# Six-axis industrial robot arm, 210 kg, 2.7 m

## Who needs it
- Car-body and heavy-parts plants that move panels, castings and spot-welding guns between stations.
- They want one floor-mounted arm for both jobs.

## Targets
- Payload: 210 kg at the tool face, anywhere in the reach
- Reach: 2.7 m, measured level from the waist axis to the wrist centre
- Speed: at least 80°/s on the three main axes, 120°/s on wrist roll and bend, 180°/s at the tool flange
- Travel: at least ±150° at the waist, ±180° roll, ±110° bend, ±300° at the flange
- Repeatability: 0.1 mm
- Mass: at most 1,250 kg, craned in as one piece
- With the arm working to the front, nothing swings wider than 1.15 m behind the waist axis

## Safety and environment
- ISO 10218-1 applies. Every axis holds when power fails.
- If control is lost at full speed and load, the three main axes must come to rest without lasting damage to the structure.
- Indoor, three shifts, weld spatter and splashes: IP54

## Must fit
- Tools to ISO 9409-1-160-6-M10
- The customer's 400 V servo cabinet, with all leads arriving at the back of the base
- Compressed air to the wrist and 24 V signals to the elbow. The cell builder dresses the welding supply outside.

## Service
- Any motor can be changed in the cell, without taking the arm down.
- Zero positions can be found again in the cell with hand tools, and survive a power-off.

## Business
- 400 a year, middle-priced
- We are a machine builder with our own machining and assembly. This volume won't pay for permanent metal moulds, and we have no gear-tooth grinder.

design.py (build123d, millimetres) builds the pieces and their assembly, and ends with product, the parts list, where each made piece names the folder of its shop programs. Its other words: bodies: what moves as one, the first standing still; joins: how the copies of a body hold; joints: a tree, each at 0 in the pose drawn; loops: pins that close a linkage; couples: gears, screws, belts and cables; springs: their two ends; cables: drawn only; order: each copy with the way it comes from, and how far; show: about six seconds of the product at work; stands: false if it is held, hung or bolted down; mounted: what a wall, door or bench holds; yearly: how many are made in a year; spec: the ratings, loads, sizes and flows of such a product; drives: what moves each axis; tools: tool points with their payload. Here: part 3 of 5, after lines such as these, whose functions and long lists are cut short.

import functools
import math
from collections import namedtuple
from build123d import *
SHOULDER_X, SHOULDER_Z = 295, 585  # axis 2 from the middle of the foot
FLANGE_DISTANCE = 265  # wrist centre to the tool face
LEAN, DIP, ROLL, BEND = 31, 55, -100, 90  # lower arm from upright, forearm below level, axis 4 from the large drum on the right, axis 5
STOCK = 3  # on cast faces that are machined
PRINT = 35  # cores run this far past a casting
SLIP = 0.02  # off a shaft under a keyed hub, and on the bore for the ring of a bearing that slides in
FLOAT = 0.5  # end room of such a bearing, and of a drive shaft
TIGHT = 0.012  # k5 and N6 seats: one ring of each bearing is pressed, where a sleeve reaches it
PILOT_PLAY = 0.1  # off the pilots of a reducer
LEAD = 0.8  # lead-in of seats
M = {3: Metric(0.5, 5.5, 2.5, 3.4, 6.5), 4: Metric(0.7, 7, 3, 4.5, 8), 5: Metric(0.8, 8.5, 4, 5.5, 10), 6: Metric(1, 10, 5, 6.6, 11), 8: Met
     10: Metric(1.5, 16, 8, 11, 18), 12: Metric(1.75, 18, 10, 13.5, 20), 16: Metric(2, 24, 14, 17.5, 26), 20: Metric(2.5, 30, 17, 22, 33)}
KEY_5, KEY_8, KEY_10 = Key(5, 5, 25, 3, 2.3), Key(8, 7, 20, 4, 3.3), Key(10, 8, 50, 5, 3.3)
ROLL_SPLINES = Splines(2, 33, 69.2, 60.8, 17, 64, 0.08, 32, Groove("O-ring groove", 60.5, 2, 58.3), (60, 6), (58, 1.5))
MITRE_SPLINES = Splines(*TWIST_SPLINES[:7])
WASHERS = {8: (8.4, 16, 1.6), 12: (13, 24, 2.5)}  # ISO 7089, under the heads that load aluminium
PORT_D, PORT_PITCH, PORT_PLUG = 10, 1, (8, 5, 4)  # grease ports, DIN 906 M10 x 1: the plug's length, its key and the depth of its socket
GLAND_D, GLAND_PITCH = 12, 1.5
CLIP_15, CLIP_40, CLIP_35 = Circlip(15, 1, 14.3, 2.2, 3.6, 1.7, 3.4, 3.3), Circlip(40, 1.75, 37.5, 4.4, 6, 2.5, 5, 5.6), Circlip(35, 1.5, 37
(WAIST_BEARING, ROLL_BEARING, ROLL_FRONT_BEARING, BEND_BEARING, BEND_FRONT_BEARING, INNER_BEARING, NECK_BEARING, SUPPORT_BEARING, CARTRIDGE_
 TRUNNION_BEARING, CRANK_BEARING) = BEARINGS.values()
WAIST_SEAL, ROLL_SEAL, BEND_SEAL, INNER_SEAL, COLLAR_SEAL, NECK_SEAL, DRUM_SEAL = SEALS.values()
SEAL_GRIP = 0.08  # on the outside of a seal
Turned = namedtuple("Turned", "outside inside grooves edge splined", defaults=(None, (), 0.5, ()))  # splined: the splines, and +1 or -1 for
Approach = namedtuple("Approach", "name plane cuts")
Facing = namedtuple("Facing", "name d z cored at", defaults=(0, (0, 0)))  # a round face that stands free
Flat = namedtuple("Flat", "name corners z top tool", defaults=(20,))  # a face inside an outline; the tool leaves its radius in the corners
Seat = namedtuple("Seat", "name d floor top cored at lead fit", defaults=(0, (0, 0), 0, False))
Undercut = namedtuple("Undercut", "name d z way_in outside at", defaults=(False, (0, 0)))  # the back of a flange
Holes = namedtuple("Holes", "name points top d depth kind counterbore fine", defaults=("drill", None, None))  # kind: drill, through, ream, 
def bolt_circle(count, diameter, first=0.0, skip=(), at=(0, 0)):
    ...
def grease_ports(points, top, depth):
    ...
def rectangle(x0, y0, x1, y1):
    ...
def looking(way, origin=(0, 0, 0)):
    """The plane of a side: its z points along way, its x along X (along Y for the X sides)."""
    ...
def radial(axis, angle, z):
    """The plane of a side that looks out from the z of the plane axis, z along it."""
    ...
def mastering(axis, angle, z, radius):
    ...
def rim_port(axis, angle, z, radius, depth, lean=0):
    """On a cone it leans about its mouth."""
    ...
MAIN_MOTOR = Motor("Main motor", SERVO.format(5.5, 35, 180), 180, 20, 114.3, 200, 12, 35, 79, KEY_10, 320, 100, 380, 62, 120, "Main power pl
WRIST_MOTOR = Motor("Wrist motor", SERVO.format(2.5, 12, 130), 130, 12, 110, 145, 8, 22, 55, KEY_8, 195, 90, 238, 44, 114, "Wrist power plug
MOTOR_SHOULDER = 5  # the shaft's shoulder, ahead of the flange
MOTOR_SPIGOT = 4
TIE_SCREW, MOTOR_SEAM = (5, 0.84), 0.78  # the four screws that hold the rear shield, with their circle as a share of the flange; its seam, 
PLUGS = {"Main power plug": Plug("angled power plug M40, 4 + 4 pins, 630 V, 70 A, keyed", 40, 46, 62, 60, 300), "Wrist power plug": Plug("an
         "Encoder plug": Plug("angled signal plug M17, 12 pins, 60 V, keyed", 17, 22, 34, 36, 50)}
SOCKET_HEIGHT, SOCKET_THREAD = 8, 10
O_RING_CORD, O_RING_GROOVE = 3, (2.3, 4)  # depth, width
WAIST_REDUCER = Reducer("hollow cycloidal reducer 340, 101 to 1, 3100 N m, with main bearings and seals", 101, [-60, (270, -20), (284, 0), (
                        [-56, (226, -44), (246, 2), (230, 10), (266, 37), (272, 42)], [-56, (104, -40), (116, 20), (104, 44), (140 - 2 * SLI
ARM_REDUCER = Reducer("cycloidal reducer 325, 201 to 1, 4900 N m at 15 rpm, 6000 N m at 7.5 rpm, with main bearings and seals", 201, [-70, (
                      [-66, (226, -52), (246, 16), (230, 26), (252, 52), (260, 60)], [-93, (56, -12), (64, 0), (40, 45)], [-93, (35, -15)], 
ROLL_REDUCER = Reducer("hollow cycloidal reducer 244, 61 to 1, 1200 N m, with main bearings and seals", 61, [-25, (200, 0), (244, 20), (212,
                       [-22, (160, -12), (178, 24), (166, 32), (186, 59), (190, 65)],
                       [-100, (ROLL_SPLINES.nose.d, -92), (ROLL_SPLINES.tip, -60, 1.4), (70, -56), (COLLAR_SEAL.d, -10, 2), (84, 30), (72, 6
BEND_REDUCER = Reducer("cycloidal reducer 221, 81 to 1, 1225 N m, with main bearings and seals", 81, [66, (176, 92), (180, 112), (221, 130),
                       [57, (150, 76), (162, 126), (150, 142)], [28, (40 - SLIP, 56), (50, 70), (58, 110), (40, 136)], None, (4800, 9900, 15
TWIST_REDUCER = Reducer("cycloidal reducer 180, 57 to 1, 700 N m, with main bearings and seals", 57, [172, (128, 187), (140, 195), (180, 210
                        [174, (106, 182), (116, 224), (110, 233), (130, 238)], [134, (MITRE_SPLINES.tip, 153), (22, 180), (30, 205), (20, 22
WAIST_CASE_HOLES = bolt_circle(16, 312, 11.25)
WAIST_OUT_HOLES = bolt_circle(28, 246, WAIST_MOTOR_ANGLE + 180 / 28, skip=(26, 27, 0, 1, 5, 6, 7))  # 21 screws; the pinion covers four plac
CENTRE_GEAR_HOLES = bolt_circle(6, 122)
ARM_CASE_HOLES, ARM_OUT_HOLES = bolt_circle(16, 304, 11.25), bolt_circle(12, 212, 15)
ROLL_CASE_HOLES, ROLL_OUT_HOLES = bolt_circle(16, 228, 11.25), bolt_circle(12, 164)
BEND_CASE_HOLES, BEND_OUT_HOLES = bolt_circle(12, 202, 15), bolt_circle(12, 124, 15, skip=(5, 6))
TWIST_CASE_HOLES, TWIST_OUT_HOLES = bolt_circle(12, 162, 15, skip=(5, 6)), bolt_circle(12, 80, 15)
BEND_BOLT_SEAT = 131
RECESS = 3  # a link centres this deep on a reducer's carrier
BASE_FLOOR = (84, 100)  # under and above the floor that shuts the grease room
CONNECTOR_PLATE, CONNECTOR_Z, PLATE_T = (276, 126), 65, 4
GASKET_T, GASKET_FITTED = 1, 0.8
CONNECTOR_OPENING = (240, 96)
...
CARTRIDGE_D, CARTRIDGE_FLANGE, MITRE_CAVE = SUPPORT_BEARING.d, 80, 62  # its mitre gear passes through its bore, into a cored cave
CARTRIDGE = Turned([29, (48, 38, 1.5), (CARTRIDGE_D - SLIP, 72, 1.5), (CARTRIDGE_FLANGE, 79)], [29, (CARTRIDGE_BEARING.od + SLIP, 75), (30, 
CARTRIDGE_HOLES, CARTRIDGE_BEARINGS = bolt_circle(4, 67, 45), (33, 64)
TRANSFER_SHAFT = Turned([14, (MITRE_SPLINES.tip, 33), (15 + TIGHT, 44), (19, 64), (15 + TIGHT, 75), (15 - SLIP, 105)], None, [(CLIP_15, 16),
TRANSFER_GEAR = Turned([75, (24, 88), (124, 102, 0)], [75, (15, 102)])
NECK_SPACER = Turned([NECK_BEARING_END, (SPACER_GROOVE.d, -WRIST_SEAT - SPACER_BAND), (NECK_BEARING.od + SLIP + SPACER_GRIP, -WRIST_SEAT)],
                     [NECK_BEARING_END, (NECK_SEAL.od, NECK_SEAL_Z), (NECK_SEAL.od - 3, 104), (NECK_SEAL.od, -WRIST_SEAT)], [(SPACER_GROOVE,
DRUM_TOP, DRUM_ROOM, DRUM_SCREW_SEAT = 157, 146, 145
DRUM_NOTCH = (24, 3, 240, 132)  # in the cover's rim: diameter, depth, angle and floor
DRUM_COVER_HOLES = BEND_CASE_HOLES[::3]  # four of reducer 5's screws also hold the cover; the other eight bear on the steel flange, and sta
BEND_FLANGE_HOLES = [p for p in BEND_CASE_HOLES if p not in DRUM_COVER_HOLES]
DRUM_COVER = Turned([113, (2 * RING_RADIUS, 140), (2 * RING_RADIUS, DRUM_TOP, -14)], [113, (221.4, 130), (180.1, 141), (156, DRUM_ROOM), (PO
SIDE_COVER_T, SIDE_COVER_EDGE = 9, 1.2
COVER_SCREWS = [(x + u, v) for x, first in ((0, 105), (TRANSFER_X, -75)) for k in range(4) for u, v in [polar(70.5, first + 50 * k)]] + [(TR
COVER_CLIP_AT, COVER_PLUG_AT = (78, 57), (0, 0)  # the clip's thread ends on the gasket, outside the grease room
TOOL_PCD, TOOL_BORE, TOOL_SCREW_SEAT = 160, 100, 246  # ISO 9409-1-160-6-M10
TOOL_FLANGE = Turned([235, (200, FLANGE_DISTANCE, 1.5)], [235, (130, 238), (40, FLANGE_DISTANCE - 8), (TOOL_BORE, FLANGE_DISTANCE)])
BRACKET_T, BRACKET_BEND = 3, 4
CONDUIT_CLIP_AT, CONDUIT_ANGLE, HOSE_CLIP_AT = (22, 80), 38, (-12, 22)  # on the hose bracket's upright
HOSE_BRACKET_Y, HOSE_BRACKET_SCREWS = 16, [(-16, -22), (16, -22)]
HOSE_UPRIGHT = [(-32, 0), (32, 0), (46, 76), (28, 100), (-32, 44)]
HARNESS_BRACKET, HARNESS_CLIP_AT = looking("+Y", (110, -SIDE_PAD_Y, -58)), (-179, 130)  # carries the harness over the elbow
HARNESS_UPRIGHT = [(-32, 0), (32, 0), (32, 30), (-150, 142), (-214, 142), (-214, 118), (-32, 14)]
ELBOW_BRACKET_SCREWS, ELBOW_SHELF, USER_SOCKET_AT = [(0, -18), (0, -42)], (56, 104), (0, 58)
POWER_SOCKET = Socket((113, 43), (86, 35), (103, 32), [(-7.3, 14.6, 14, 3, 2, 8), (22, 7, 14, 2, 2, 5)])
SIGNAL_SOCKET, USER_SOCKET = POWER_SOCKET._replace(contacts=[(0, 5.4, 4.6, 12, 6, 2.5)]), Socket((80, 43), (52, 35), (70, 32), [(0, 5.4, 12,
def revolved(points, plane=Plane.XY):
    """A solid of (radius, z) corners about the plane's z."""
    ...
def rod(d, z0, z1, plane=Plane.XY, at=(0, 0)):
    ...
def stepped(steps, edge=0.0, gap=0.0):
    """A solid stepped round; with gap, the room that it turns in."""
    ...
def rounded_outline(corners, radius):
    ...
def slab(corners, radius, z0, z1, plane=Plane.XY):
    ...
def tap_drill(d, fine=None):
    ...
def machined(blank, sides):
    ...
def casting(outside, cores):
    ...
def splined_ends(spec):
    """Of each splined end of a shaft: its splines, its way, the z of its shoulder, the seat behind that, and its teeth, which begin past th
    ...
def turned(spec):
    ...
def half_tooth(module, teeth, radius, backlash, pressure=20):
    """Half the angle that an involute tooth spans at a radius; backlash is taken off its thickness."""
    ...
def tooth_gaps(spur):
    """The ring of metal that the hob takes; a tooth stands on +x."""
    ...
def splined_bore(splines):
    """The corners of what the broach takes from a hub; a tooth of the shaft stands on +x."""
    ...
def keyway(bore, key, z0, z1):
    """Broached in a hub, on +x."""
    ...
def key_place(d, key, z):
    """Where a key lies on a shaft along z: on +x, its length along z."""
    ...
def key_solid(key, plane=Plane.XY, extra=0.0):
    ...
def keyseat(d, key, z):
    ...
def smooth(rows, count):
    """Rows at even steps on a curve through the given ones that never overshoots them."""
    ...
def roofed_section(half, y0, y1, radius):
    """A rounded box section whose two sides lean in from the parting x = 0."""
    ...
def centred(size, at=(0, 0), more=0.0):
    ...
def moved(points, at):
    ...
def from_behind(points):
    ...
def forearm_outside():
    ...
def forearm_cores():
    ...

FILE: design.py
FOREARM_SIDES = [
    Approach("collar", looking("+X"), [
        Facing("Reducer face", COLLAR_D + 12, COLLAR_X, 194),
        Seat("Reducer pilot", ROLL_REDUCER.case[1][0], COLLAR_X - 28, COLLAR_X, 194, lead=LEAD, fit=True),
        Seat("Seal seat", COLLAR_SEAL.od, COLLAR_WALL[1] - COLLAR_SEAL.w, COLLAR_WALL[1], COLLAR_SEAL.od - 2 * STOCK, lead=LEAD, fit=True),
        Holes("Reducer screws", ROLL_CASE_HOLES, COLLAR_X, 8, 18, "tap")]),
    Approach("elbow flange", looking("-X"), [
        Facing("Flange face", NOSE_D, -NOSE_X, NOSE_PILOT - 2 * STOCK),
        Seat("Pilot", NOSE_PILOT, -NOSE_X - NOSE_SPIGOT - 1, -NOSE_X, NOSE_PILOT - 2 * STOCK, lead=LEAD, fit=True),
        Undercut("Seat of the washers", FOREARM_PCD - WASHERS[12][1] - 1, -NOSE_X - FOREARM_FLANGE, NOSE_D, True),
        Holes("Flange screws", FOREARM_HOLES, -NOSE_X, M[12].clear, FOREARM_FLANGE, "through"),
        Holes("Dowel", [FOREARM_DOWEL], -NOSE_X, 8, 10, "jig ream")]),
    Approach("hose pads", looking("+Z"), [
        *[Flat("Hose pad", centred((84, 76), (x, 0)), height, height + STOCK) for x, height in HOSE_PADS],
        Holes("Hose bracket screws", moved(HOSE_BRACKET_SCREWS, (HOSE_PADS[0][0], HOSE_BRACKET_Y)), HOSE_PADS[0][1], 8, 12, "tap"),
        Holes("Hose clip screw", [(HOSE_PADS[1][0], 0)], HOSE_PADS[1][1], 6, 12, "tap")]),
    Approach("zero mark", looking("-Y"), [
        Flat("Zero pad", centred((70, 50), (ZERO_AT - 10, 0)), -ZERO_PAD_Y, STOCK - ZERO_PAD_Y),
        Holes("Zero plate screws", moved(ZERO_SCREWS, (ZERO_AT, 0)), -ZERO_PAD_Y, 3, 7, "tap")])]
FOREARM_JIG = [rim_port(looking("+X"), angle, COLLAR_PORT_X, COLLAR_D / 2, 29) for angle in COLLAR_PORTS]


def make_forearm():
    return machined(casting(forearm_outside(), forearm_cores()), FOREARM_SIDES + FOREARM_JIG)


# ================================================================ wrist
@functools.cache
def wrist_outside():
    back, front, face = WRIST_SEAT - RECESS - STOCK, WRIST_SEAT + WRIST_FLANGE + STOCK, BEND_SEAT + RECESS + STOCK
    with BuildPart() as body:
        add(revolved([(0, back), (WRIST_FLANGE_D / 2, back), (WRIST_FLANGE_D / 2, front), (NECK_RADIUS + 14, front), (NECK_RADIUS + 5, front + 4), (NECK_RADIUS - 3, front + 24), (0, front + 24)], looking("+X")))
        with BuildSketch(Plane.XY):
            with BuildLine():
                Polyline((BARREL_RADIUS, 22), (BARREL_RADIUS, BARREL_END - STOCK), (0, BARREL_END - STOCK), (0, face), (BEND_FLANGE_RADIUS, face), (BEND_FLANGE_RADIUS, BEND_SEAT - 9))
                Spline((BEND_FLANGE_RADIUS, BEND_SEAT - 9), (BARREL_RADIUS, 22), tangents=((-1, -0.2), (0, -1)))
            make_face()
        revolve(axis=Axis.Y)
        add(Solid.make_loft([Plane((x, 0, 0), (0, 0, -1), (1, 0, 0)) * roofed_section(half, -NECK_RADIUS, NECK_RADIUS, corner) for x, half, corner in smooth(NECK_ROWS, 9)]), clean=False)
    return body.part


@functools.cache
def wrist_cores():
    with BuildPart() as room:
        add(revolved([(0, WRIST_SEAT - PRINT), (43, WRIST_SEAT - PRINT), (43, NECK_BEARING_X - 2), (MITRE_ROOM[1] / 2, NECK_BEARING_X - 2), (MITRE_ROOM[1] / 2, 0), (0, 0)], looking("+X")))
        add(revolved([(0, BARREL_END - PRINT), (33, BARREL_END - PRINT), (33, SUPPORT_SEAT + 4), (46, SUPPORT_SEAT + 14), (46, BEND_SEAT + PRINT), (0, BEND_SEAT + PRINT)], looking("+Y")))
    return [room.part]


WRIST_SIDES = [
    Approach("flange", looking("-X"), [
        Facing("Flange face", WRIST_FLANGE_D, RECESS - WRIST_SEAT, 86),
        Seat("Carrier recess", ROLL_REDUCER.carrier[-1][0], -WRIST_SEAT, RECESS - WRIST_SEAT, 86, lead=LEAD, fit=True),
        Seat("Room for the mitre gear", MITRE_ROOM[0], -MITRE_ROOM[2], 2 - NECK_BEARING_X, MITRE_ROOM[1]),
        Seat("Neck bearing seat", NECK_BEARING.od + SLIP, -NECK_BEARING_X, -WRIST_SEAT, 86, lead=LEAD, fit=True),
        Undercut("Seat of the screw heads", 144, -WRIST_SEAT - WRIST_FLANGE, WRIST_FLANGE_D, True),
        Holes("Carrier screws", ROLL_OUT_HOLES, -WRIST_SEAT, M[10].clear, WRIST_FLANGE, "through")]),
    Approach("large drum", looking("+Y"), [
        Facing("Drum face", 2 * BEND_FLANGE_RADIUS, BEND_SEAT + RECESS, 92),
        Seat("Carrier recess", BEND_REDUCER.carrier[1][0], BEND_SEAT, BEND_SEAT + RECESS, 92, lead=LEAD, fit=True),
        Holes("Carrier screws", BEND_OUT_HOLES, BEND_SEAT, 10, 19, "tap")]),
    Approach("small drum", looking("-Y"), [
        Facing("Barrel end", 2 * BARREL_RADIUS, -BARREL_END, 66),
        Seat("Support bearing seat", SUPPORT_BEARING.od - TIGHT, -SUPPORT_SEAT, -BARREL_END, 66, lead=LEAD, fit=True)])]
POINTER_R = -ZERO_PAD_Y - POINTER_BEND
WRIST_PORTS = [rim_port(looking("+Y"), angle, BARREL_PORT_Y, BARREL_RADIUS, 24) for angle in BARREL_PORTS]
WRIST_JIG = [*WRIST_PORTS, mastering(looking("+Y"), BEND_MARK[0] + 90, BEND_MARK[1], BEND_FLANGE_RADIUS),
             Approach("pointer", looking("+X"), [Holes("Pointer screws", [(POINTER_R + out, across) for across, out in POINTER_SCREWS], WRIST_SEAT + WRIST_FLANGE, 3, 7, "tap")])]


def make_wrist_body():
    return machined(casting(wrist_outside(), wrist_cores()), WRIST_SIDES + WRIST_JIG)

def side_case(radius, y0, y1):
    """The small drum's outline, round axis 5 and the transfer shaft."""
    with BuildPart() as case:
        with BuildSketch(looking("+Y").offset(y0)):
            with Locations((TRANSFER_X / 2, 0)):
                SlotCenterToCenter(TRANSFER_X, 2 * radius)
        extrude(amount=y1 - y0)
    return case.part


def case_pad():
    (y0, y1), reach, height = CASE_PAD
    with BuildPart() as pad:
        add(revolved([(CASE_RADIUS - 1, y0), (CASE_RADIUS + height, y0 + 2), (CASE_RADIUS + height, y1 - 1), (CASE_RADIUS - 1, y1)], looking("+Y")))
        add(slab(rectangle(-2 * CASE_RADIUS, 2 * y0, 0, 0), 0, -2, reach), mode=Mode.INTERSECT)
    return pad.part


@functools.cache
def tilt_outside():
    with BuildPart() as housing:
        add(Solid.make_loft([Plane((x, 0, 0), (0, 0, -1), (1, 0, 0)) * roofed_section(half, y0, y1, corner) for x, half, y0, y1, corner in BRIDGE_ROWS]))
        # room for the wrist body's barrel and flange
        add(revolved([(0, CASE_Y[1]), (BARREL_RADIUS + 3, CASE_Y[1]), (BARREL_RADIUS + 3, 18), (BEND_FLANGE_RADIUS + 3, 42), (BEND_FLANGE_RADIUS + 3, RING_Y[0] + 5), (0, RING_Y[0] + 5)], looking("+Y")), mode=Mode.SUBTRACT, clean=False)
        add(revolved([(0, RING_Y[0]), (RING_RADIUS - 6, RING_Y[0]), (RING_RADIUS, RING_Y[0] + 6), (RING_RADIUS, RING_Y[1] + STOCK), (0, RING_Y[1] + STOCK)], looking("+Y")), clean=False)
        add(side_case(CASE_RADIUS, CASE_Y[0] - STOCK, CASE_Y[1]), clean=False)
        add(case_pad(), clean=False)
        add(revolved([(0, 160), (66, 160), (TWIST_FLANGE_RADIUS, 183), (TWIST_FLANGE_RADIUS, TWIST_SEAT + STOCK), (0, TWIST_SEAT + STOCK)], looking("+X")), clean=False)
    return housing.part


@functools.cache
def tilt_cores():
    with BuildPart() as room:
        add([rod(2 * CASE_ROOM, CASE_Y[0] - PRINT, CASE_FLOOR - STOCK, looking("+Y"), (x, 0)) for x in (0, TRANSFER_X)])
        add(slab(rectangle(0, -44, TRANSFER_X, 44), 0, CASE_Y[0] - PRINT, CASE_FLOOR - STOCK, looking("+Y")))
        add(rod(CARTRIDGE_D - 5, CASE_Y[0], CASE_Y[1] + 2, looking("+Y")))
        add(rod(CARTRIDGE_D - 5, CASE_Y[0], 0, looking("+Y"), (TRANSFER_X, 0)))
        add(revolved([(0, TRANSFER_X - 26), (16, TRANSFER_X - 26), (MITRE_CAVE / 2, TRANSFER_X - 10), (MITRE_CAVE / 2, 149), (58, 170), (66, 170), (66, TWIST_SEAT + PRINT), (0, TWIST_SEAT + PRINT)], looking("+X")))
    return [room.part, rod(174, RING_Y[0] - 1, RING_Y[1] + PRINT, looking("+Y"))]


TILT_SIDES = [
    Approach("large drum", looking("+Y"), [
        Facing("Reducer face", 2 * RING_RADIUS, RING_Y[1], 174),
        Seat("Reducer pilot", BEND_REDUCER.case[2][0], RING_Y[0] - 0.5, RING_Y[1], 174, lead=LEAD, fit=True),
        Holes("Reducer screws", BEND_CASE_HOLES, RING_Y[1], 8, 20, "tap")]),
    Approach("small drum", looking("-Y"), [
        Flat("Cover face", rectangle(-CASE_RADIUS - 8, -CASE_RADIUS - 8, TRANSFER_X + CASE_RADIUS + 8, CASE_RADIUS + 8), -CASE_Y[0], STOCK - CASE_Y[0]),
        *[Seat("Cartridge face", CARTRIDGE_FLANGE + 4, -CASE_FLOOR, STOCK - CASE_FLOOR, CARTRIDGE_D - 5, (x, 0)) for x in (0, TRANSFER_X)],
        Seat("Cartridge bore on axis 5", CARTRIDGE_D, -CASE_Y[1] - 1, -CASE_FLOOR, CARTRIDGE_D - 5, lead=LEAD, fit=True),
        Seat("Cartridge bore of the transfer shaft", CARTRIDGE_D, 15, -CASE_FLOOR, CARTRIDGE_D - 5, (TRANSFER_X, 0), LEAD, fit=True),
        Holes("Cartridge screws on axis 5", CARTRIDGE_HOLES, -CASE_FLOOR, 5, CASE_Y[1] - CASE_FLOOR, "tap through"),
        Holes("Cartridge screws of the transfer shaft", moved(CARTRIDGE_HOLES, (TRANSFER_X, 0)), -CASE_FLOOR, 5, 11, "tap"),
        Holes("Cover screws", COVER_SCREWS, -CASE_Y[0], 5, 14, "tap")]),
    Approach("tool side", looking("+X"), [
        Facing("Reducer face", 2 * TWIST_FLANGE_RADIUS + 50, TWIST_SEAT, 132),
        Seat("Reducer pilot", TWIST_REDUCER.case[2][0], TWIST_SEAT - 9, TWIST_SEAT, 132, lead=LEAD, fit=True),
        Holes("Reducer screws", TWIST_CASE_HOLES, TWIST_SEAT, 8, 12.5, "tap")])]
TILT_HELD = [BEND_CASE_HOLES[k] for k in (3, 5, 6, 8)]  # drilled right through the ring
TILT_JIG = [Approach("large drum", looking("+Y"), [Holes("Holding holes", TILT_HELD, RING_Y[1] + STOCK, tap_drill(8), RING_Y[1] + STOCK - RING_Y[0], "through")])]
TILT_PORTS = [rim_port(looking("+Y"), 180, CASE_PORT_Y, CASE_RADIUS, CASE_RADIUS - CASE_ROOM + 1), *[rim_port(looking("+X"), angle, *BRIDGE_PORT[:2], 38) for angle in (90, 270)]]
TILT_MARKS = [mastering(looking("+Y"), BEND_MARK[0], BEND_MARK[2], RING_RADIUS), mastering(looking("+X"), TWIST_MARK[0], TWIST_MARK[1], TWIST_FLANGE_RADIUS)]


def make_tilt_housing():
    return machined(casting(tilt_outside(), tilt_cores()), TILT_SIDES + TILT_JIG + TILT_PORTS + TILT_MARKS)


# ================================================================ turned pieces, gears and shafts
def finished(spec, teeth=None, keyways=(), keyseats=(), sides=()):
    """A turned blank with its teeth, keyways and holes."""
    with BuildPart() as piece:
        add(turned(spec))
        for spur in [teeth] * bool(teeth) + [end[-1] for end in splined_ends(spec)]:
            add(tooth_gaps(spur), mode=Mode.SUBTRACT)
        for bore, key in keyways:
            add(keyway(bore, key, spec.inside[0], next(row[1] for row in spec.inside[1:] if row[0] == bore)), mode=Mode.SUBTRACT)
        for seat in keyseats:
            add(keyseat(*seat), mode=Mode.SUBTRACT)
    return machined(piece.part, sides)


MITRE_KEYSEAT = (LARGE_MITRE.bore, LARGE_MITRE.key, (LARGE_MITRE.front + LARGE_MITRE.back) / 2)
TRANSFER_KEYSEAT = (TRANSFER_GEAR.inside[1][0], KEY_5, (TRANSFER_GEAR.inside[0] + TRANSFER_TEETH.z1) / 2)
CENTRE_GEAR_SEAT = 262
CABLE_TUBE_SIDES = [Approach("flange", looking("-Z"), [Holes("Flange screws", TUBE_HOLES, -BASE_FLOOR[1], M[6].clear, 8, "through")])]
CENTRE_GEAR_SIDES = [Approach("web", looking("+Z"), [Holes("Input screws", CENTRE_GEAR_HOLES, CENTRE_TEETH.z1, M[6].clear, CENTRE_TEETH.z1 - CENTRE_TEETH.z0, "through", (M[6].counterbore, CENTRE_TEETH.z1 - CENTRE_GEAR_SEAT))])]
CARTRIDGE_SIDES = [Approach("flange", looking("+Z"), [Holes("Flange screws", CARTRIDGE_HOLES, 79, M[5].clear, 7, "through")])]
DRUM_COVER_SIDES = [Approach("outside", looking("+Z"), [
    Seat("Notch", DRUM_NOTCH[0], DRUM_NOTCH[3], DRUM_TOP, DRUM_NOTCH[0] - 2 * DRUM_NOTCH[1], polar(RING_RADIUS + DRUM_NOTCH[0] / 2 - DRUM_NOTCH[1], DRUM_NOTCH[2])),
    Holes("Rim screws", DRUM_COVER_HOLES, DRUM_TOP, M[8].clear, DRUM_TOP - 130, "through", (WASHERS[8][1] + 1, DRUM_TOP - DRUM_SCREW_SEAT)),
    Holes("Room for the reducer's screws", BEND_FLANGE_HOLES, DRUM_TOP, M[8].counterbore, DRUM_TOP - 130, "through"),
    grease_ports([(0, 0)], DRUM_TOP, DRUM_TOP - DRUM_ROOM)])]
TOOL_FLANGE_SIDES = [Approach("tool face", looking("+Z"), [
    Holes("Carrier screws", TWIST_OUT_HOLES, FLANGE_DISTANCE - 8, M[10].clear, 19, "through", (M[10].counterbore, FLANGE_DISTANCE - 8 - TOOL_SCREW_SEAT)),
    Holes("Tool screws", bolt_circle(6, TOOL_PCD, 30), FLANGE_DISTANCE, 10, 20, "tap"),
    Holes("Tool dowel", [(TOOL_PCD / 2, 0)], FLANGE_DISTANCE, 10, 12, "ream")])]
TOOL_FLANGE_JIG = [mastering(Plane.XY, TWIST_MARK[0], TWIST_MARK[2], TOOL_FLANGE.outside[1][0] / 2)]
STOP_POST_JIG = [Approach("head", looking("+X"), [Holes("Hole for the dowel", [(0, POST_PIVOT)], STOP_SEAT[0] / 2, POST_DOWEL[0] + 1, STOP_SEAT[0], "through")])]
TRUNNION_COLLAR_SIDES = [Approach(name, looking(way), [
    Flat("Flat", centred((90, 104)), COLLAR_FLAT, TRUNNION_COLLAR.outside[2][0] / 2),
    Seat("Bearing seat", TRUNNION_BEARING.od - TIGHT, TRUNNION_SEAT, COLLAR_FLAT, lead=LEAD, fit=True),
    Seat("Room for the inner ring", 45, CAN_D / 2 - 3, TRUNNION_SEAT)]) for name, way in (("left", "+Y"), ("right", "-Y"))]
BALANCER_HEAD_PORTS = [rim_port(Plane.XY, 90, HEAD_PORT_Z, HEAD_BOSS / 2, 15)]
BALANCER_HEAD_JIG = [Approach("inside", looking("-Z"), [Holes("Tie rods", TIE_HOLES, SPRING_STEP - INNER_SEAT, TIE_ROD[0], TIE_DEPTH + 3, "tap")]), *BALANCER_HEAD_PORTS]
BALANCER_CAP_JIG = [Approach("outside", looking("-Z"), [Holes("Tie rods", TIE_HOLES, CAP_T, M[TIE_ROD[0]].clear, CAP_T + CAP_SPIGOT, "through")])]
SPRING_PLATE_JIG = [Approach("back", looking("-Z"), [Holes("Room for the tie rods", TIE_HOLES, 0, TIE_ROD[0] + 4, ROD_SEAT + SPRING_STEP, "through")])]
BALANCER_ROD_SIDES = [Approach("flat", radial(Plane.XY, angle, 0), [Flat("Spanner flat", rectangle(ROD_FLATS[1], -32, ROD_FLATS[2], 32), ROD_FLATS[0] / 2, ROD_D / 2)]) for angle in (0, 180)]
BALANCER_ROD_JIG = [Approach("end", looking("-Z"), [Holes("End thread", [(0, 0)], 0, 20, 34, "tap")])]
EAR_PIN_JIG = [Approach("flange", looking("+Z"), [Holes("Flange screws", PIN_SCREWS, EAR_PIN.outside[-1][1], M[6].clear, 8, "through"), Holes("Puller thread", [(0, 0)], EAR_PIN.outside[-1][1], 10, 16, "tap")])]


def make_cable_tube():
    return finished(CABLE_TUBE, sides=CABLE_TUBE_SIDES)


def make_stop_post():
    return finished(STOP_POST, sides=STOP_POST_JIG)


def make_centre_gear():
    return finished(CENTRE_GEAR, CENTRE_TEETH, sides=CENTRE_GEAR_SIDES)


def make_waist_pinion():
    return finished(WAIST_PINION, WAIST_PINION_TEETH, [(MAIN_MOTOR.shaft, MAIN_MOTOR.key)])


def make_main_pinion_washer():
    return finished(MAIN_WASHER)


def make_wrist_pinion_washer():
    return finished(WRIST_WASHER)


def make_roll_pinion():
    return finished(ROLL_PINION, PINION_TEETH[4], [(WRIST_MOTOR.shaft, WRIST_MOTOR.key)])


def make_bend_pinion():
    return finished(BEND_PINION, PINION_TEETH[5], [(WRIST_MOTOR.shaft, WRIST_MOTOR.key)])


def make_twist_pinion():
    return finished(TWIST_PINION, PINION_TEETH[6], [(WRIST_MOTOR.shaft, WRIST_MOTOR.key)])


def make_roll_gear():
    return finished(ROLL_GEAR, GEAR_TEETH[4])


def make_bend_gear():
    return finished(BEND_GEAR, GEAR_TEETH[5])


def make_twist_gear():
    return finished(TWIST_GEAR, GEAR_TEETH[6])


def make_bend_stub_shaft():
    return finished(BEND_STUB, keyseats=[MITRE_KEYSEAT])


def make_twist_stub_shaft():
    return finished(TWIST_STUB)


def make_transfer_shaft():
    return finished(TRANSFER_SHAFT, keyseats=[TRANSFER_KEYSEAT])


def make_transfer_gear():
    return finished(TRANSFER_GEAR, TRANSFER_TEETH, [(15, KEY_5)])


def make_cartridge():
    return finished(CARTRIDGE, sides=CARTRIDGE_SIDES)


def make_neck_spacer():
    return finished(NECK_SPACER)


def make_drum_cover():
    return finished(DRUM_COVER, sides=DRUM_COVER_SIDES)


def make_tool_flange():
    return finished(TOOL_FLANGE, sides=TOOL_FLANGE_SIDES + TOOL_FLANGE_JIG)


def broached(shaft):
    """Where a sleeve's teeth begin and end."""
    return shaft.sleeve.inside[1][1], shaft.sleeve.grooves[0][1]


def sleeve(shaft):
    with BuildPart() as piece:
        add(turned(shaft.sleeve))
        add(slab(splined_bore(shaft.splines), 0, *broached(shaft)), mode=Mode.SUBTRACT)
    return piece.part


def make_roll_sleeve():
    return sleeve(ROLL_SHAFT)


def make_bend_sleeve():
    return sleeve(BEND_SHAFT)


def make_twist_sleeve():
    return sleeve(TWIST_SHAFT)


def tube_sizes(shaft):
    """The tube's diameter and its two ends, which butt on the sleeves."""
    d, collar = shaft.sleeve.outside[-2]
    return d, shaft.x0 + collar, shaft.x1 - collar


def drive_tube(shaft):
    d, x0, x1 = tube_sizes(shaft)
    with BuildPart() as piece:
        with BuildSketch(Plane.XY.offset(x0)):
            Circle(d / 2)
            Circle(d / 2 - TUBE_WALL, mode=Mode.SUBTRACT)
        extrude(amount=x1 - x0)
    return piece.part


def make_roll_tube():
    return drive_tube(ROLL_SHAFT)


def make_bend_tube():
    return drive_tube(BEND_SHAFT)


def make_twist_tube():
    return drive_tube(TWIST_SHAFT)


# ================================================================ balancer
def make_balancer_head():
    return finished(BALANCER_HEAD, sides=BALANCER_HEAD_JIG)


def make_trunnion_collar():
    return finished(TRUNNION_COLLAR, sides=TRUNNION_COLLAR_SIDES)


def make_balancer_cap():
    return finished(BALANCER_CAP, sides=BALANCER_CAP_JIG)


def make_balancer_can():
    return finished(BALANCER_CAN)


def make_balancer_rod():
    floor, radius = ROD_RELIEF
    with BuildPart() as piece:
        add(turned(BALANCER_ROD))
        with Locations((0, 0, ROD_LENGTH + radius)):
            Torus(floor / 2 + radius, radius, mode=Mode.SUBTRACT)
    return machined(piece.part, BALANCER_ROD_SIDES + BALANCER_ROD_JIG)


def make_spring_plate():
    return finished(SPRING_PLATE, sides=SPRING_PLATE_JIG)


def make_guide_ring():
    return finished(GUIDE_RING)


def make_crank_pin():
    return finished(BALANCER_PIN)


def make_trunnion_pin():
    return finished(EAR_PIN, sides=EAR_PIN_JIG)


ROD_EYE_OUTLINE = [(EYE_RADIUS, EYE_RADIUS), (-EYE_RADIUS, EYE_RADIUS), (-EYE_RADIUS, -16), (-EYE_NECK / 2, -EYE_REACH), (EYE_NECK / 2, -EYE_REACH), (EYE_RADIUS, -16)]
ROD_EYE_CORNERS = [EYE_RADIUS - 1, EYE_RADIUS - 1, 30, 4, 4, 30]
EYE_FACE = CRANK_BEARING.w / 2 - 1
ROD_EYE_SIDES = [Approach("crank side", looking("-Y"), [Flat("Room for the crank", rectangle(-60, -EYE_RADIUS, 60, 60), EYE_FACE, EYE_THICK / 2),
                                                        Seat("Bearing seat", CRANK_BEARING.od + SLIP, -CRANK_BEARING.w / 2, EYE_FACE, lead=LEAD, fit=True),
                                                        Seat("Room for the pin's head", CRANK_BEARING.od - 6, -EYE_THICK / 2 - 1, -CRANK_BEARING.w / 2)]),
                 Approach("neck", looking("-Z"), [Holes("Rod thread", [(0, 0)], EYE_REACH, ROD_THREAD[0], ROD_THREAD[2] + 4, "tap", fine=ROD_THREAD[1])])]


def rod_eye_outline():
    with BuildSketch() as flat:
        Polygon(*ROD_EYE_OUTLINE, align=None)
        for corner, radius in zip(ROD_EYE_OUTLINE, ROD_EYE_CORNERS):
            fillet(flat.vertices().sort_by_distance((*corner, 0))[0], radius)
    return flat.sketch.face()


def make_rod_eye():
    with BuildPart() as eye:
        extrude(looking("-Y") * rod_eye_outline(), amount=EYE_THICK / 2, both=True)
    return machined(eye.part, ROD_EYE_SIDES)


def crank_distance(lean):
    return math.dist((TRUNNION_X, TRUNNION_Z), moved([polar(CRANK, 180 + CRANK_LAG - lean)], (SHOULDER_X, SHOULDER_Z))[0])


ROD_END = crank_distance(LEAN) - EYE_REACH - ROD_LENGTH


def fitted_length(spring):
    return round(INNER_SEAT - ROD_END + 2 * spring.seat, 2)


def coil(spring):
    length = fitted_length(spring)
    return finished(Turned([0, (spring.outer, length)], [0, (spring.outer - 2 * spring.wire, length)], edge=0))


def make_outer_spring():
    return coil(OUTER_SPRING)


def make_inner_spring():
    return coil(INNER_SPRING)


# ================================================================ milled plates and blocks
PLATE_THICK = GEARBOX_X - WRIST_MOTOR_X
MOTOR_PLATE_SIDES = [
    Approach("motor side", looking("-X"), [
        *[Seat(f"Pilot of motor {axis}", WRIST_MOTOR.pilot, -WRIST_MOTOR_X - MOTOR_RECESS, -WRIST_MOTOR_X, at=from_behind([at])[0], lead=LEAD, fit=True) for axis, at in MOTOR_AT.items()],
        *[Seat(f"Hole for pinion {axis}", PINION_HOLE, -GEARBOX_X - 0.5, -WRIST_MOTOR_X - MOTOR_RECESS, at=from_behind([at])[0]) for axis, at in MOTOR_AT.items()],
        Holes("Motor screws", from_behind([p for at in MOTOR_AT.values() for p in bolt_circle(4, WRIST_MOTOR.pcd, 45, at=at)]), -WRIST_MOTOR_X, 8, 15, "tap"),
        Holes("Plate screws", from_behind(PLATE_SCREWS), -WRIST_MOTOR_X, M[8].clear, PLATE_THICK, "through", (M[8].counterbore, PLATE_SCREW_SEAT))]),
    Approach("gear side", looking("+X"), [
        Seat("Bearing seat", INNER_BEARING.od + SLIP, GEARBOX_X - INNER_BEARING.w - FLOAT, GEARBOX_X, lead=0.5, fit=True),
        Seat("Room for the inner ring", 22, GEARBOX_X - INNER_BEARING.w - 2 * FLOAT, GEARBOX_X - INNER_BEARING.w - FLOAT),
        Flat("Dowel slot", centred(DOWEL_SLOT, PLATE_DOWELS[1]), GEARBOX_X - DOWEL_DEPTH, GEARBOX_X, 6),
        Holes("Dowel", PLATE_DOWELS[:1], GEARBOX_X, 8, DOWEL_DEPTH, "ream")])]


def make_motor_plate():
    return machined(slab(MOTOR_PLATE, PLATE_CORNER, WRIST_MOTOR_X, GEARBOX_X, looking("+X")), MOTOR_PLATE_SIDES)


SIDE_COVER_SIDES = [Approach("outside", looking("+Z"), [
    Holes("Cover screws", COVER_SCREWS, SIDE_COVER_T, M[5].clear, SIDE_COVER_T, "through"),
    Holes("Hose clip screw", [COVER_CLIP_AT], SIDE_COVER_T, 6, SIDE_COVER_T, "tap through"),
    grease_ports([COVER_PLUG_AT], SIDE_COVER_T, SIDE_COVER_T)])]


def side_case_outline():
    with BuildSketch() as flat:
        with Locations((TRANSFER_X / 2, 0)):
            SlotCenterToCenter(TRANSFER_X, 2 * CASE_RADIUS)
    return flat.sketch.face()


def make_side_cover():
    with BuildPart() as cover:
        extrude(side_case_outline(), amount=SIDE_COVER_T)
        chamfer(cover.edges().group_by(Axis.Z)[-1], SIDE_COVER_EDGE)
    return machined(cover.part, SIDE_COVER_SIDES)


STOP_BLOCK_SIDES = [Approach("top", looking("+Z"), [Holes("Screws", STOP_SCREWS, STOP_FOOT + STOP_ROOT, M[16].clear, STOP_FOOT + STOP_ROOT, "through", (M[16].counterbore, STOP_FOOT + STOP_ROOT - STOP_SCREW_SEAT))])]
STOP_BLOCK_JIG = [Approach("web", Plane((0, 0, STOP_BLOCK[2] - BUFFER[0] / 2), (0, 0, 1), (way, 0, 0)), [Holes("Buffer screws", BUFFER_SCREWS, STOP_WEB / 2, 6, 10, "tap")]) for way in (1, -1)]


def stop_block_outline():
    with BuildSketch() as flat:
        Rectangle(STOP_BLOCK[0], STOP_FOOT, align=(Align.CENTER, Align.MIN))
        Rectangle(STOP_WEB, STOP_BLOCK[2], align=(Align.CENTER, Align.MIN))
        fillet(flat.vertices().sort_by_distance((0, STOP_FOOT, 0))[:2], STOP_ROOT)
    return flat.sketch.face()


def make_stop_block():
    with BuildPart() as block:
        extrude(looking("-Y") * stop_block_outline(), amount=STOP_BLOCK[1] / 2, both=True)
    return machined(block.part, STOP_BLOCK_SIDES + STOP_BLOCK_JIG)


# ================================================================ sheet pieces
def pierced(face, holes=(), windows=()):
    """A flat blank with round holes (x, y, d) and windows (corners, radius)."""
    with BuildSketch() as flat:
        add(face)
        for x, y, d in holes:
            with Locations((x, y)):
                Circle(d / 2, mode=Mode.SUBTRACT)
        for corners, radius in windows:
            add(rounded_outline(corners, radius), mode=Mode.SUBTRACT)
    return flat.sketch.face()


def sized(points, d):
    return [(x, y, d) for x, y in points]


def sheet(face, thickness, sides=()):
    with BuildPart() as piece:
        extrude(face, amount=thickness, dir=(0, 0, 1))
    return machined(piece.part, sides)


def connector_plate_blank():
    return pierced(rounded_outline(centred(CONNECTOR_PLATE), 6), sized(CONNECTOR_SCREWS, M[6].clear), [(centred(POWER_SOCKET.cutout, at), 2) for at in BASE_SOCKETS])


SOCKET_SCREWS = [p for at in BASE_SOCKETS for p in centred(POWER_SOCKET.holes, at)]
CONNECTOR_PLATE_JIG = [Approach("face", looking("+Z"), [Holes("Socket screws", SOCKET_SCREWS, PLATE_T, 4, PLATE_T, "tap through"), Holes("Earth screw", [EARTH_AT], PLATE_T, 8, PLATE_T, "tap through"),
                                                        Holes("Air fitting", [AIR_AT], PLATE_T, AIR_THREAD[0], PLATE_T, "tap through", fine=AIR_THREAD[1])])]


def make_connector_plate():
    return sheet(connector_plate_blank(), PLATE_T, CONNECTOR_PLATE_JIG)


def connector_gasket_blank():
    return pierced(rounded_outline(centred(CONNECTOR_PLATE), 6), sized(CONNECTOR_SCREWS, M[6].clear), [(centred(CONNECTOR_OPENING), 10)])


def make_connector_gasket():
    return sheet(connector_gasket_blank(), GASKET_T)


def battery_hatch_blank():
    return pierced(rounded_outline(centred(HATCH_PLATE), 5), sized(HATCH_SCREWS, M[5].clear))

BATTERY_HATCH_JIG = [Approach("face", looking("+Z"), [Holes("Clinch studs", BOARD_HOLES, BRACKET_T, BOARD_STUD[0], BRACKET_T, "through")])]


def make_battery_hatch():
    return sheet(battery_hatch_blank(), BRACKET_T, BATTERY_HATCH_JIG)


def hatch_gasket_blank():
    return pierced(rounded_outline(centred(HATCH_PLATE), 5), sized(HATCH_SCREWS, M[5].clear), [(centred(HATCH_OPENING), 6)])


def make_hatch_gasket():
    return sheet(hatch_gasket_blank(), GASKET_T)


def make_battery_board():
    return sheet(pierced(rounded_outline(centred(BOARD), 0), sized(BOARD_HOLES + HOLDER_HOLES, 3.2)), BOARD_T)


def side_gasket_blank():
    with BuildSketch() as flat:
        add(pierced(side_case_outline(), sized(COVER_SCREWS, M[5].clear)))
        with Locations((0, 0), (TRANSFER_X, 0)):
            Circle(CASE_ROOM, mode=Mode.SUBTRACT)
    return flat.sketch.face()


def make_side_gasket():
    return sheet(side_gasket_blank(), GASKET_T)


def zero_plate_blank():
    return pierced(rounded_outline(centred(ZERO_PLATE), 2), sized(ZERO_SCREWS, M[3].clear))


def make_zero_plate():
    (x0, _), (x1, _) = ZERO_TICK
    with BuildPart() as plate:
        add(sheet(zero_plate_blank(), ZERO_T))
        add(slab(rectangle(x0, -0.08, x1, 0.08), 0, ZERO_T - 0.3, ZERO_T), mode=Mode.SUBTRACT)
    return plate.part


def bent(foot, upright, t=BRACKET_T, r=BRACKET_BEND):
    """An angle bracket: the foot lies on z = 0 behind y = 0, the upright rises from the bend."""
    half = max(v.X for v in foot.vertices() if abs(v.Y) < 1e-6)
    with BuildPart() as bracket:
        extrude(foot, amount=t, dir=(0, 0, 1))
        revolve(Plane.XZ * rounded_outline(rectangle(-half, 0, half, t), 0), Axis((0, 0, t + r), (1, 0, 0)), 90)
        extrude(Plane((0, r + t, r + t), (1, 0, 0), (0, -1, 0)) * upright, amount=t, dir=(0, -1, 0))
    return bracket.part


def leg(corners, radius=5):
    """A bracket's leg, rounded but for the two corners at the bend."""
    with BuildSketch() as flat:
        with BuildLine():
            Polyline(*corners, close=True)
        make_face()
        fillet([v for v in flat.vertices() if abs(v.Y) > 1e-6], radius)
    return flat.sketch.face()


def zero_pointer_legs():
    half = ZERO_PLATE[1] / 2
    return pierced(leg(rectangle(-half, -POINTER_FOOT, half, 0), 2), sized(POINTER_SCREWS, M[3].clear)), leg([(-half, 0), (half, 0), (4, POINTER_LEG), (-4, POINTER_LEG)], 2)


def make_zero_pointer():
    outside = POINTER_BEND + ZERO_T
    with BuildPart() as pointer:
        add(bent(*zero_pointer_legs(), ZERO_T, POINTER_BEND))
        add(slab(rectangle(-0.08, outside - 0.3, 0.08, outside), 0, *(outside + along for along in POINTER_TICK)), mode=Mode.SUBTRACT)
    return pointer.part


def hose_bracket_legs():
    return pierced(leg(rectangle(-32, -38, 32, 0)), sized(HOSE_BRACKET_SCREWS, M[8].clear)), pierced(leg(HOSE_UPRIGHT), sized([CONDUIT_CLIP_AT, HOSE_CLIP_AT], M[6].clear))


def make_hose_bracket():
    return bent(*hose_bracket_legs())


def harness_bracket_legs():
    return hose_bracket_legs()[0], pierced(leg(HARNESS_UPRIGHT), sized([HARNESS_CLIP_AT], M[6].clear))


def make_harness_bracket():
    return bent(*harness_bracket_legs())


USER_SOCKET_SCREWS = centred(USER_SOCKET.holes[::-1], USER_SOCKET_AT)
SHELF = Plane((0, BRACKET_BEND, BRACKET_BEND + BRACKET_T), (1, 0, 0), (0, -1, 0))  # the inner face of an upright


def elbow_bracket_legs():
    half = ELBOW_SHELF[0] / 2
    foot = pierced(leg(rectangle(-half, -56, half, 0)), sized(ELBOW_BRACKET_SCREWS, M[8].clear))
    return foot, pierced(leg(rectangle(-half, 0, half, ELBOW_SHELF[1])), sized(USER_SOCKET_SCREWS, M[4].clear), [(centred(USER_SOCKET.cutout[::-1], USER_SOCKET_AT), 2)])


def make_elbow_bracket():
    return bent(*elbow_bracket_legs())


# ================================================================ bought: servo motors
def motor_stations(motor):
    """z of the front bearing, the winding's two ends, the rear bearing, the brake and the encoder."""
    return -motor.plate, -motor.plate - 24, -0.66 * motor.body, -0.66 * motor.body - 22, -motor.body + 8, -motor.body - 20


def socket_places(motor):
    """The power socket on the body and the signal socket on the cap, both on +x."""
    return {motor.power: Plane((motor.flange / 2 - 2, 0, 34 - motor.body), (0, 0, 1), (1, 0, 0)), "Encoder plug": Plane((motor.cap / 2, 0, -(motor.body + motor.length) / 2), (0, 0, 1), (1, 0, 0))}


def ball_row(diameter, ball, z, gap=0.0):
    return Solid.make_torus(diameter / 2, ball / 2 + gap, Plane.XY.offset(z))


def motor_races(motor):
    """Middle diameter and ball of the rotor's bearings, and where the two lie."""
    stations = motor_stations(motor)
    return (motor.bearing + motor.shaft) / 2 + 6, motor.bearing / 7, (stations[0], stations[3])


@functools.cache
def make_motor_case(motor):
    half, notch = motor.flange / 2 - 2, motor.pcd / 2 / math.sqrt(2) - M[motor.screw].head / 2 - 2.5
    _, front, rear, back, brake, encoder = motor_stations(motor)
    race, ball, rows = motor_races(motor)
    with BuildPart() as case:
        with BuildSketch():
            Rectangle(motor.flange, motor.flange)
            Circle(motor.pcd / 2 + 2 * motor.screw - 3, mode=Mode.INTERSECT)
            with Locations(*bolt_circle(4, motor.pcd, 45)):
                Circle(M[motor.screw].clear / 2, mode=Mode.SUBTRACT)
        extrude(amount=-motor.plate)
        seam = round(MOTOR_SEAM * motor.body)
        for start, end, shy in ((motor.plate, seam, 0), (seam, seam + 1, 0.8), (seam + 1, motor.body, 0)):  # the body, notched at its corners for the screws, and its rear shield
            with BuildSketch(Plane.XY.offset(-start)):
                Rectangle(2 * (half - shy), 2 * (notch - shy))
                Rectangle(2 * (notch - shy), 2 * (half - shy))
                Circle(half - 1 - shy)
            extrude(amount=start - end)
        add([Pos(*p, -motor.body) * Rot(180, 0, 0) * cap_head(TIE_SCREW[0]) for p in bolt_circle(4, TIE_SCREW[1] * motor.flange, 45)])
        with BuildSketch(Plane.XY.offset(-motor.plate - 14)):  # cooling grooves
            with PolarLocations(half, 4):
                with Locations(*[(0, notch * k) for k in (-0.8, -0.6, -0.4, 0.4, 0.6, 0.8)]):
                    Rectangle(4, 4)
        extrude(amount=rear + motor.plate + 4, mode=Mode.SUBTRACT)
        add(stepped([-motor.length, (motor.cap, -motor.body + 1, 4)], 0))
        add(stepped([-1, (motor.pilot - SLIP, MOTOR_SPIGOT)], 0.5))
        for name, plane in socket_places(motor).items():
            add([rod(PLUGS[name].thread + 4, -6, SOCKET_HEIGHT, plane), rod(PLUGS[name].thread, SOCKET_HEIGHT, SOCKET_HEIGHT + SOCKET_THREAD, plane)])
        bore = 2 * half - 16
        add(stepped([-motor.length + 5, (motor.cap - 14, encoder + 12), (motor.shaft, brake), (bore - 20, back - 12), (race + 2, back + 12), (bore, front + 12), (race + 2, 1), (motor.shaft + 7, MOTOR_SPIGOT + 1)]), mode=Mode.SUBTRACT)
        add([ball_row(race, ball, z, 0.02) for z in rows], mode=Mode.SUBTRACT)
        deep, wide = O_RING_GROOVE
        add(revolved(rectangle((motor.seal + O_RING_CORD - wide) / 2, -deep, (motor.seal + O_RING_CORD + wide) / 2, 0)), mode=Mode.SUBTRACT)
    return case.part


@functools.cache
def make_motor_stator(motor):
    _, front, rear, *_ = motor_stations(motor)
    bore = motor.flange - 20
    return turned(Turned([rear - 6, (bore - 12, rear + 8), (bore, front - 8), (bore - 12, front + 6)], [rear - 6, (bore * 0.6 + 1, front + 6)], edge=2))


@functools.cache
def make_motor_rotor(motor):
    _, front, rear, back, brake, encoder = motor_stations(motor)
    race, ball, rows = motor_races(motor)
    with BuildPart() as rotor:
        add(stepped([encoder - 6, (10, encoder + 13), (motor.shaft - 2, back - 8), (race - 2, back + 8), (motor.shaft + 6, rear + 8), ((motor.flange - 20) * 0.6, front - 8), (motor.shaft + 6, -motor.plate - 8), (race - 2, -2),
                     (motor.shaft + 6, MOTOR_SHOULDER), (motor.shaft - SLIP, motor.reach)], 0.5))
        add([ball_row(race, ball, z, 0.02) for z in rows], mode=Mode.SUBTRACT)
        add(key_solid(motor.key, key_place(motor.shaft, motor.key, motor.reach - motor.key.length / 2 - 6)))
        add(rod(motor.screw, motor.reach - 28, motor.reach), mode=Mode.SUBTRACT)
    return rotor.part


@functools.cache
def make_motor_balls(motor):
    race, ball, _ = motor_races(motor)
    return ball_row(race, ball, 0)


@functools.cache
def make_motor_brake(motor):
    back, brake = motor_stations(motor)[3:5]
    return turned(Turned([brake, (motor.flange - 44, back - 22), (motor.flange - 60, back - 16)], [brake, (motor.shaft - 1, back - 16)], edge=1))


@functools.cache
def make_motor_encoder(motor):
    encoder = motor_stations(motor)[5]
    return turned(Turned([encoder - 10, (66, encoder - 8), (58, encoder + 12)], [encoder - 10, (11, encoder + 12)], edge=0))


@functools.cache
def make_plug(plug):
    """An angled plug: its nut stands on z = 0, its tail points along +x."""
    with BuildPart() as piece:
        add(stepped([0, (plug.nut, 16), (plug.nut - 5, plug.high, 3)], 1))
        add(revolved([(0, 0), (0.34 * plug.nut, 0), (0.34 * plug.nut, plug.tail - 8), (0.27 * plug.nut, plug.tail), (0, plug.tail)], looking("+X", (0, 0, plug_tail(plug)))))
        add(rod(plug.thread, 0, SOCKET_THREAD + 1), mode=Mode.SUBTRACT)
    return piece.part


def plug_tail(plug):
    return plug.high - plug.nut / 2


# ================================================================ bought: reducers
# where the case's holes lie and their screw; the same for the carrier, with the depth of its threads
REDUCER_HOLES = {WAIST_REDUCER.name: (WAIST_CASE_HOLES, 12, WAIST_OUT_HOLES, 12, 26), ARM_REDUCER.name: (ARM_CASE_HOLES, 12, ARM_OUT_HOLES, 16, 30), ROLL_REDUCER.name: (ROLL_CASE_HOLES, 8, ROLL_OUT_HOLES, 10, 22),
                 BEND_REDUCER.name: (BEND_CASE_HOLES, 8, BEND_OUT_HOLES, 10, 0), TWIST_REDUCER.name: (TWIST_CASE_HOLES, 8, TWIST_OUT_HOLES, 10, 20)}
UNIT_GAP = 0.04


def with_play(steps):
    return [steps[0], *[(d - PILOT_PLAY, z) for d, z in steps[1:]]]


def make_reducer_case(reducer):
    points, screw, *_ = REDUCER_HOLES[reducer.name]
    with BuildPart() as case:
        add(stepped(with_play(reducer.case), 0.6))
        add(stepped(with_play(reducer.carrier), gap=UNIT_GAP), mode=Mode.SUBTRACT)
        add(rod(min(row[0] for row in reducer.carrier[1:]) - 1, reducer.case[0], reducer.case[-1][1]), mode=Mode.SUBTRACT)
        add([rod(M[screw].clear, reducer.case[0], reducer.case[-1][1], at=p) for p in points], mode=Mode.SUBTRACT)
    return case.part


def make_reducer_carrier(reducer):
    _, _, points, screw, deep = REDUCER_HOLES[reducer.name]
    z0, z1 = reducer.carrier[0], reducer.carrier[-1][1]
    with BuildPart() as carrier:
        add(stepped(with_play(reducer.carrier)))
        chamfer([e for group in (0, -1) for e in carrier.edges().group_by(Axis.Z)[group]], 0.6)
        add(stepped([reducer.drive[0], *(row[:2] for row in reducer.drive[1:])], gap=UNIT_GAP), mode=Mode.SUBTRACT)
        if reducer is ROLL_REDUCER:
            add(rod(reducer.bore[1][0] + 6, z0, z1), mode=Mode.SUBTRACT)
        if reducer is BEND_REDUCER:  # the grease's way from the drum cover's port
            add(rod(PORT_D, z0, z1), mode=Mode.SUBTRACT)
        if deep:
            add([rod(screw, z1 - deep, z1, at=p) for p in points], mode=Mode.SUBTRACT)
        else:
            add([rod(d, z, z1, at=p) for p in points for d, z in ((M[screw].clear, z0), (M[screw].counterbore, BEND_BOLT_SEAT))], mode=Mode.SUBTRACT)
    return carrier.part


def make_reducer_input(reducer):
    if reducer is ROLL_REDUCER:
        return finished(Turned(reducer.drive, reducer.bore, splined=[(ROLL_SPLINES, -1)]))
    if reducer is BEND_REDUCER:
        return finished(Turned(reducer.drive, None, [(CLIP_40, LARGE_MITRE.front - CLIP_40.t)]), keyseats=[MITRE_KEYSEAT])
    if reducer is TWIST_REDUCER:
        return finished(Turned(reducer.drive, None, [(CLIP_15, TRANSFER_X + SMALL_MITRE.front - CLIP_15.t)], splined=[(MITRE_SPLINES, -1)]))
    with BuildPart() as shaft:
        add(stepped(reducer.drive, 0.5))
        add(stepped(reducer.bore), mode=Mode.SUBTRACT)
        if reducer is WAIST_REDUCER:
            add([rod(6, reducer.drive[-1][1] - 16, reducer.drive[-1][1], at=p) for p in CENTRE_GEAR_HOLES], mode=Mode.SUBTRACT)
        if reducer is ARM_REDUCER:
            add(keyway(MAIN_MOTOR.shaft, MAIN_MOTOR.key, reducer.bore[0], reducer.bore[1][1]), mode=Mode.SUBTRACT)
    return shaft.part


# ================================================================ bought: gears, bearings and small parts
def make_mitre(mitre):
    """A mitre gear, its apex at the origin and its hub toward +z; straight teeth"""
    m, pitch, s = mitre.module, mitre.module * mitre.teeth / 2, math.sqrt(0.5)
    cone, heights = pitch / s, [m * k for k in (-1.5, -0.6, 0, 0.5, 0.95)]
    toe = 1 - mitre.face / cone
    widths = [(cone + h) * half_tooth(m, mitre.teeth / s, max(cone + h, cone - m), MITRE_BACKLASH) for h in heights]
    heel = [Vector(pitch + h * s, w * side, pitch - h * s) for side in (1, -1) for h, w in list(zip(heights, widths))[::side]]
    root = (pitch - 1.25 * m * s, pitch + 1.25 * m * s)
    with BuildPart() as gear:
        add(revolved([(mitre.bore / 2, mitre.front), (root[0] * toe - 1, mitre.front), (root[0] * toe, root[1] * toe), root, (sum(root) - mitre.web, mitre.web), (mitre.hub / 2, mitre.web), (mitre.hub / 2, mitre.back), (mitre.bore / 2, mitre.back)]))
        tooth = Solid.make_loft([Wire.make_polygon([p * f for p in heel]) for f in (toe + 0.01, 0.99)], ruled=True)
        add([Rot(0, 0, 360 * k / mitre.teeth) * tooth for k in range(mitre.teeth)])
        add(keyway(mitre.bore, mitre.key, 0, mitre.back) if mitre.key else slab(splined_bore(MITRE_SPLINES), 0, 0, mitre.back), mode=Mode.SUBTRACT)
    return gear.part


def race_of(bearing):
    section = (bearing.od - bearing.d) / 2
    rows = (0.28, 0.72) if "double-row" in bearing.name else (0.5,)
    return (bearing.d + bearing.od) / 2, 0.55 * min(section, bearing.w), [bearing.w * k for k in rows]


def make_bearing_ring(bearing, outer, balls=True):
    """One ring of a bearing; the outer one carries the rows of balls or rollers, each drawn as a torus"""
    middle, ball, rows = race_of(bearing)
    land, edge = 0.2 * (bearing.od - bearing.d), 0.3 if bearing.d < 20 else 0.8
    small, large = (middle + land, bearing.od) if outer else (bearing.d, middle - land)
    with BuildPart() as ring:
        add(turned(Turned([0, (large, bearing.w)], [0, (small, bearing.w)], edge=edge)))
        for z in rows:
            add(ball_row(middle, ball, z, 0 if outer and balls else 0.02), mode=Mode.ADD if outer and balls else Mode.SUBTRACT)
    return ring.part


def make_bearing_balls(bearing):
    middle, ball, rows = race_of(bearing)
    return ball_row(middle, ball, rows[0])


def cap_head(d):
    size = M[d]
    with BuildPart() as head:
        add(revolved([(0, 0), (size.head / 2, 0), (size.head / 2, 0.9 * d), (0.44 * size.head, d), (0, d)]))
        with BuildSketch(Plane.XY.offset(d)):
            RegularPolygon(size.key / 2, 6, major_radius=False)
        extrude(amount=-0.55 * d, mode=Mode.SUBTRACT)
    return head.part


@functools.cache
def make_screw(d, length):
    with BuildPart() as screw:
        add(revolved([(0, -length), (d / 2 - 0.6, -length), (d / 2, 0.6 - length), (d / 2, 0), (0, 0)]))
        add(cap_head(d))
    return screw.part


def make_washer(bore, outside, thick):
    return turned(Turned([0, (outside, thick)], [0, (bore, thick)], edge=0))


def hexagon(across, height, bore):
    with BuildPart() as nut:
        with BuildSketch():
            RegularPolygon(across / 2, 6, major_radius=False)
            Circle(bore / 2, mode=Mode.SUBTRACT)
        extrude(amount=height)
    return nut.part


def make_shaft_circlip(clip):
    inner, across = clip.groove / 2, clip.gap / 2 + clip.wide / 2
    with BuildPart() as ring:
        with BuildSketch() as flat:
            with Locations((0, 0.2 * clip.width)):
                Circle(inner + 0.8 * clip.width)  # off centre: the ring thins toward its lugs
            with Locations((-across, -0.6 * inner), (across, -0.6 * inner)):
                Rectangle(clip.wide, inner + clip.lug, align=(Align.CENTER, Align.MAX))
            Circle(inner + clip.lug, mode=Mode.INTERSECT)
            Circle(inner, mode=Mode.SUBTRACT)
            Rectangle(clip.gap, inner + 2 * clip.lug, align=(Align.CENTER, Align.MAX), mode=Mode.SUBTRACT)
            fillet(flat.vertices(), 0.15 * clip.width)
            down = math.sqrt((inner + clip.lug - clip.hole) ** 2 - across**2)
            with Locations((-across, -down), (across, -down)):
                Circle(clip.hole / 2, mode=Mode.SUBTRACT)
        extrude(amount=clip.t)
    return ring.part


def make_bore_circlip(clip):
    outer = clip.groove / 2
    reach, across = outer - clip.lug + clip.hole, clip.gap / 2 + clip.hole
    turn = math.asin(across / reach)
    with BuildPart() as ring:
        with BuildSketch() as flat:
            Circle(outer + clip.width)
            with Locations((0, -0.2 * clip.width)):
                Circle(outer - 0.8 * clip.width, mode=Mode.SUBTRACT)
            with Locations(Location((0, 0, 0), (0, 0, math.degrees(turn)))):
                with Locations((-clip.gap / 4, -outer)):
                    Rectangle(2 * clip.hole + clip.gap / 2, 2 * clip.lug)
            mirror(about=Plane.YZ)
            Circle(outer, mode=Mode.INTERSECT)
            Rectangle(clip.gap, 2 * outer, align=(Align.CENTER, Align.MAX), mode=Mode.SUBTRACT)
            fillet(flat.vertices(), 0.2 * clip.width)
            with Locations(*[(side * across, -reach * math.cos(turn)) for side in (-1, 1)]):
                Circle(clip.hole / 2, mode=Mode.SUBTRACT)
        extrude(amount=clip.t)
    return ring.part


def make_standoff():
    with BuildPart() as standoff:
        add(stepped([0, (1.18 * 5.5, STANDOFF)], 0.44))
        with BuildSketch():
            RegularPolygon(5.5 / 2, 6, major_radius=False, rotation=30)
        extrude(amount=STANDOFF, mode=Mode.INTERSECT)
        add(rod(3, 0, STANDOFF), mode=Mode.SUBTRACT)
    return standoff.part


def make_shaft_seal(seal):
    """Its open side, which faces the grease, is toward +z."""
    r, h, w = seal.d / 2, (seal.od + SEAL_GRIP - seal.d) / 2, seal.w
    return revolved([(r + a * h, b * w) for a, b in ((0.93, 0), (1, 0.1), (1, 0.9), (0.93, 1), (0.76, 1), (0.72, 0.28), (0.3, 0.28), (0.3, 0.95), (0.23, 0.95), (0, 0.72), (0.2, 0.28), (0.22, 0))])


def make_o_ring(bore, cord):
    return ball_row(bore + cord, cord, 0)


def make_screw_plug():
    length, key, socket = PORT_PLUG
    with BuildPart() as plug:
        add(stepped([-length, (PORT_D, 0)], 0.6 * PORT_PITCH))  # the thread's taper of 1 in 16 is left out
        with BuildSketch():
            RegularPolygon(key / 2, 6, major_radius=False)
        extrude(amount=-socket, mode=Mode.SUBTRACT)
    return plug.part


def make_air_fitting():
    d, _, length = AIR_THREAD
    with BuildPart() as fitting:
        add(hexagon(19, 6, d - 2))
        add(stepped([-length, (d, 16)], 0.6))
        add(rod(8, -length, 16), mode=Mode.SUBTRACT)
    return fitting.part


def make_cable_gland():
    with BuildPart() as gland:
        add(hexagon(15, 3.5, GLAND_D - 1))
        add(stepped([-8, (GLAND_D, 5.5), (16.7, 22, 2)], 0.4))
        add(rod(5, -8, 22), mode=Mode.SUBTRACT)
    return gland.part


def make_eye_bolt():
    d, length = EYE_THREAD
    with BuildPart() as bolt:
        add(revolved([(0, -length), (d / 2 - 1.5, -length), (d / 2, 1.5 - length), (d / 2, 0), (d, 0), (d, 7), (5, 14), (0, 14)]))
        with Locations(Location((0, 0, 35), (90, 0, 0))):
            Torus(28, 8)
    return bolt.part


def make_buffer():
    """A honeycomb block in a skin, bonded to a steel plate on which its screws bear; its cells are left out"""
    with BuildPart() as buffer:
        add(slab(centred(BUFFER[:2]), 3, 0, BUFFER[2]))
        chamfer(buffer.edges().group_by(Axis.Z)[-1], 1)
        add([rod(d, z, BUFFER[2], at=p) for p in BUFFER_SCREWS for d, z in ((M[6].clear, 0), (M[6].counterbore, BUFFER_PLATE))], mode=Mode.SUBTRACT)
    return buffer.part


def clip_axis(d):
    """Height of the bundle's axis in a P-clip."""
    return d / 2 + 2.8
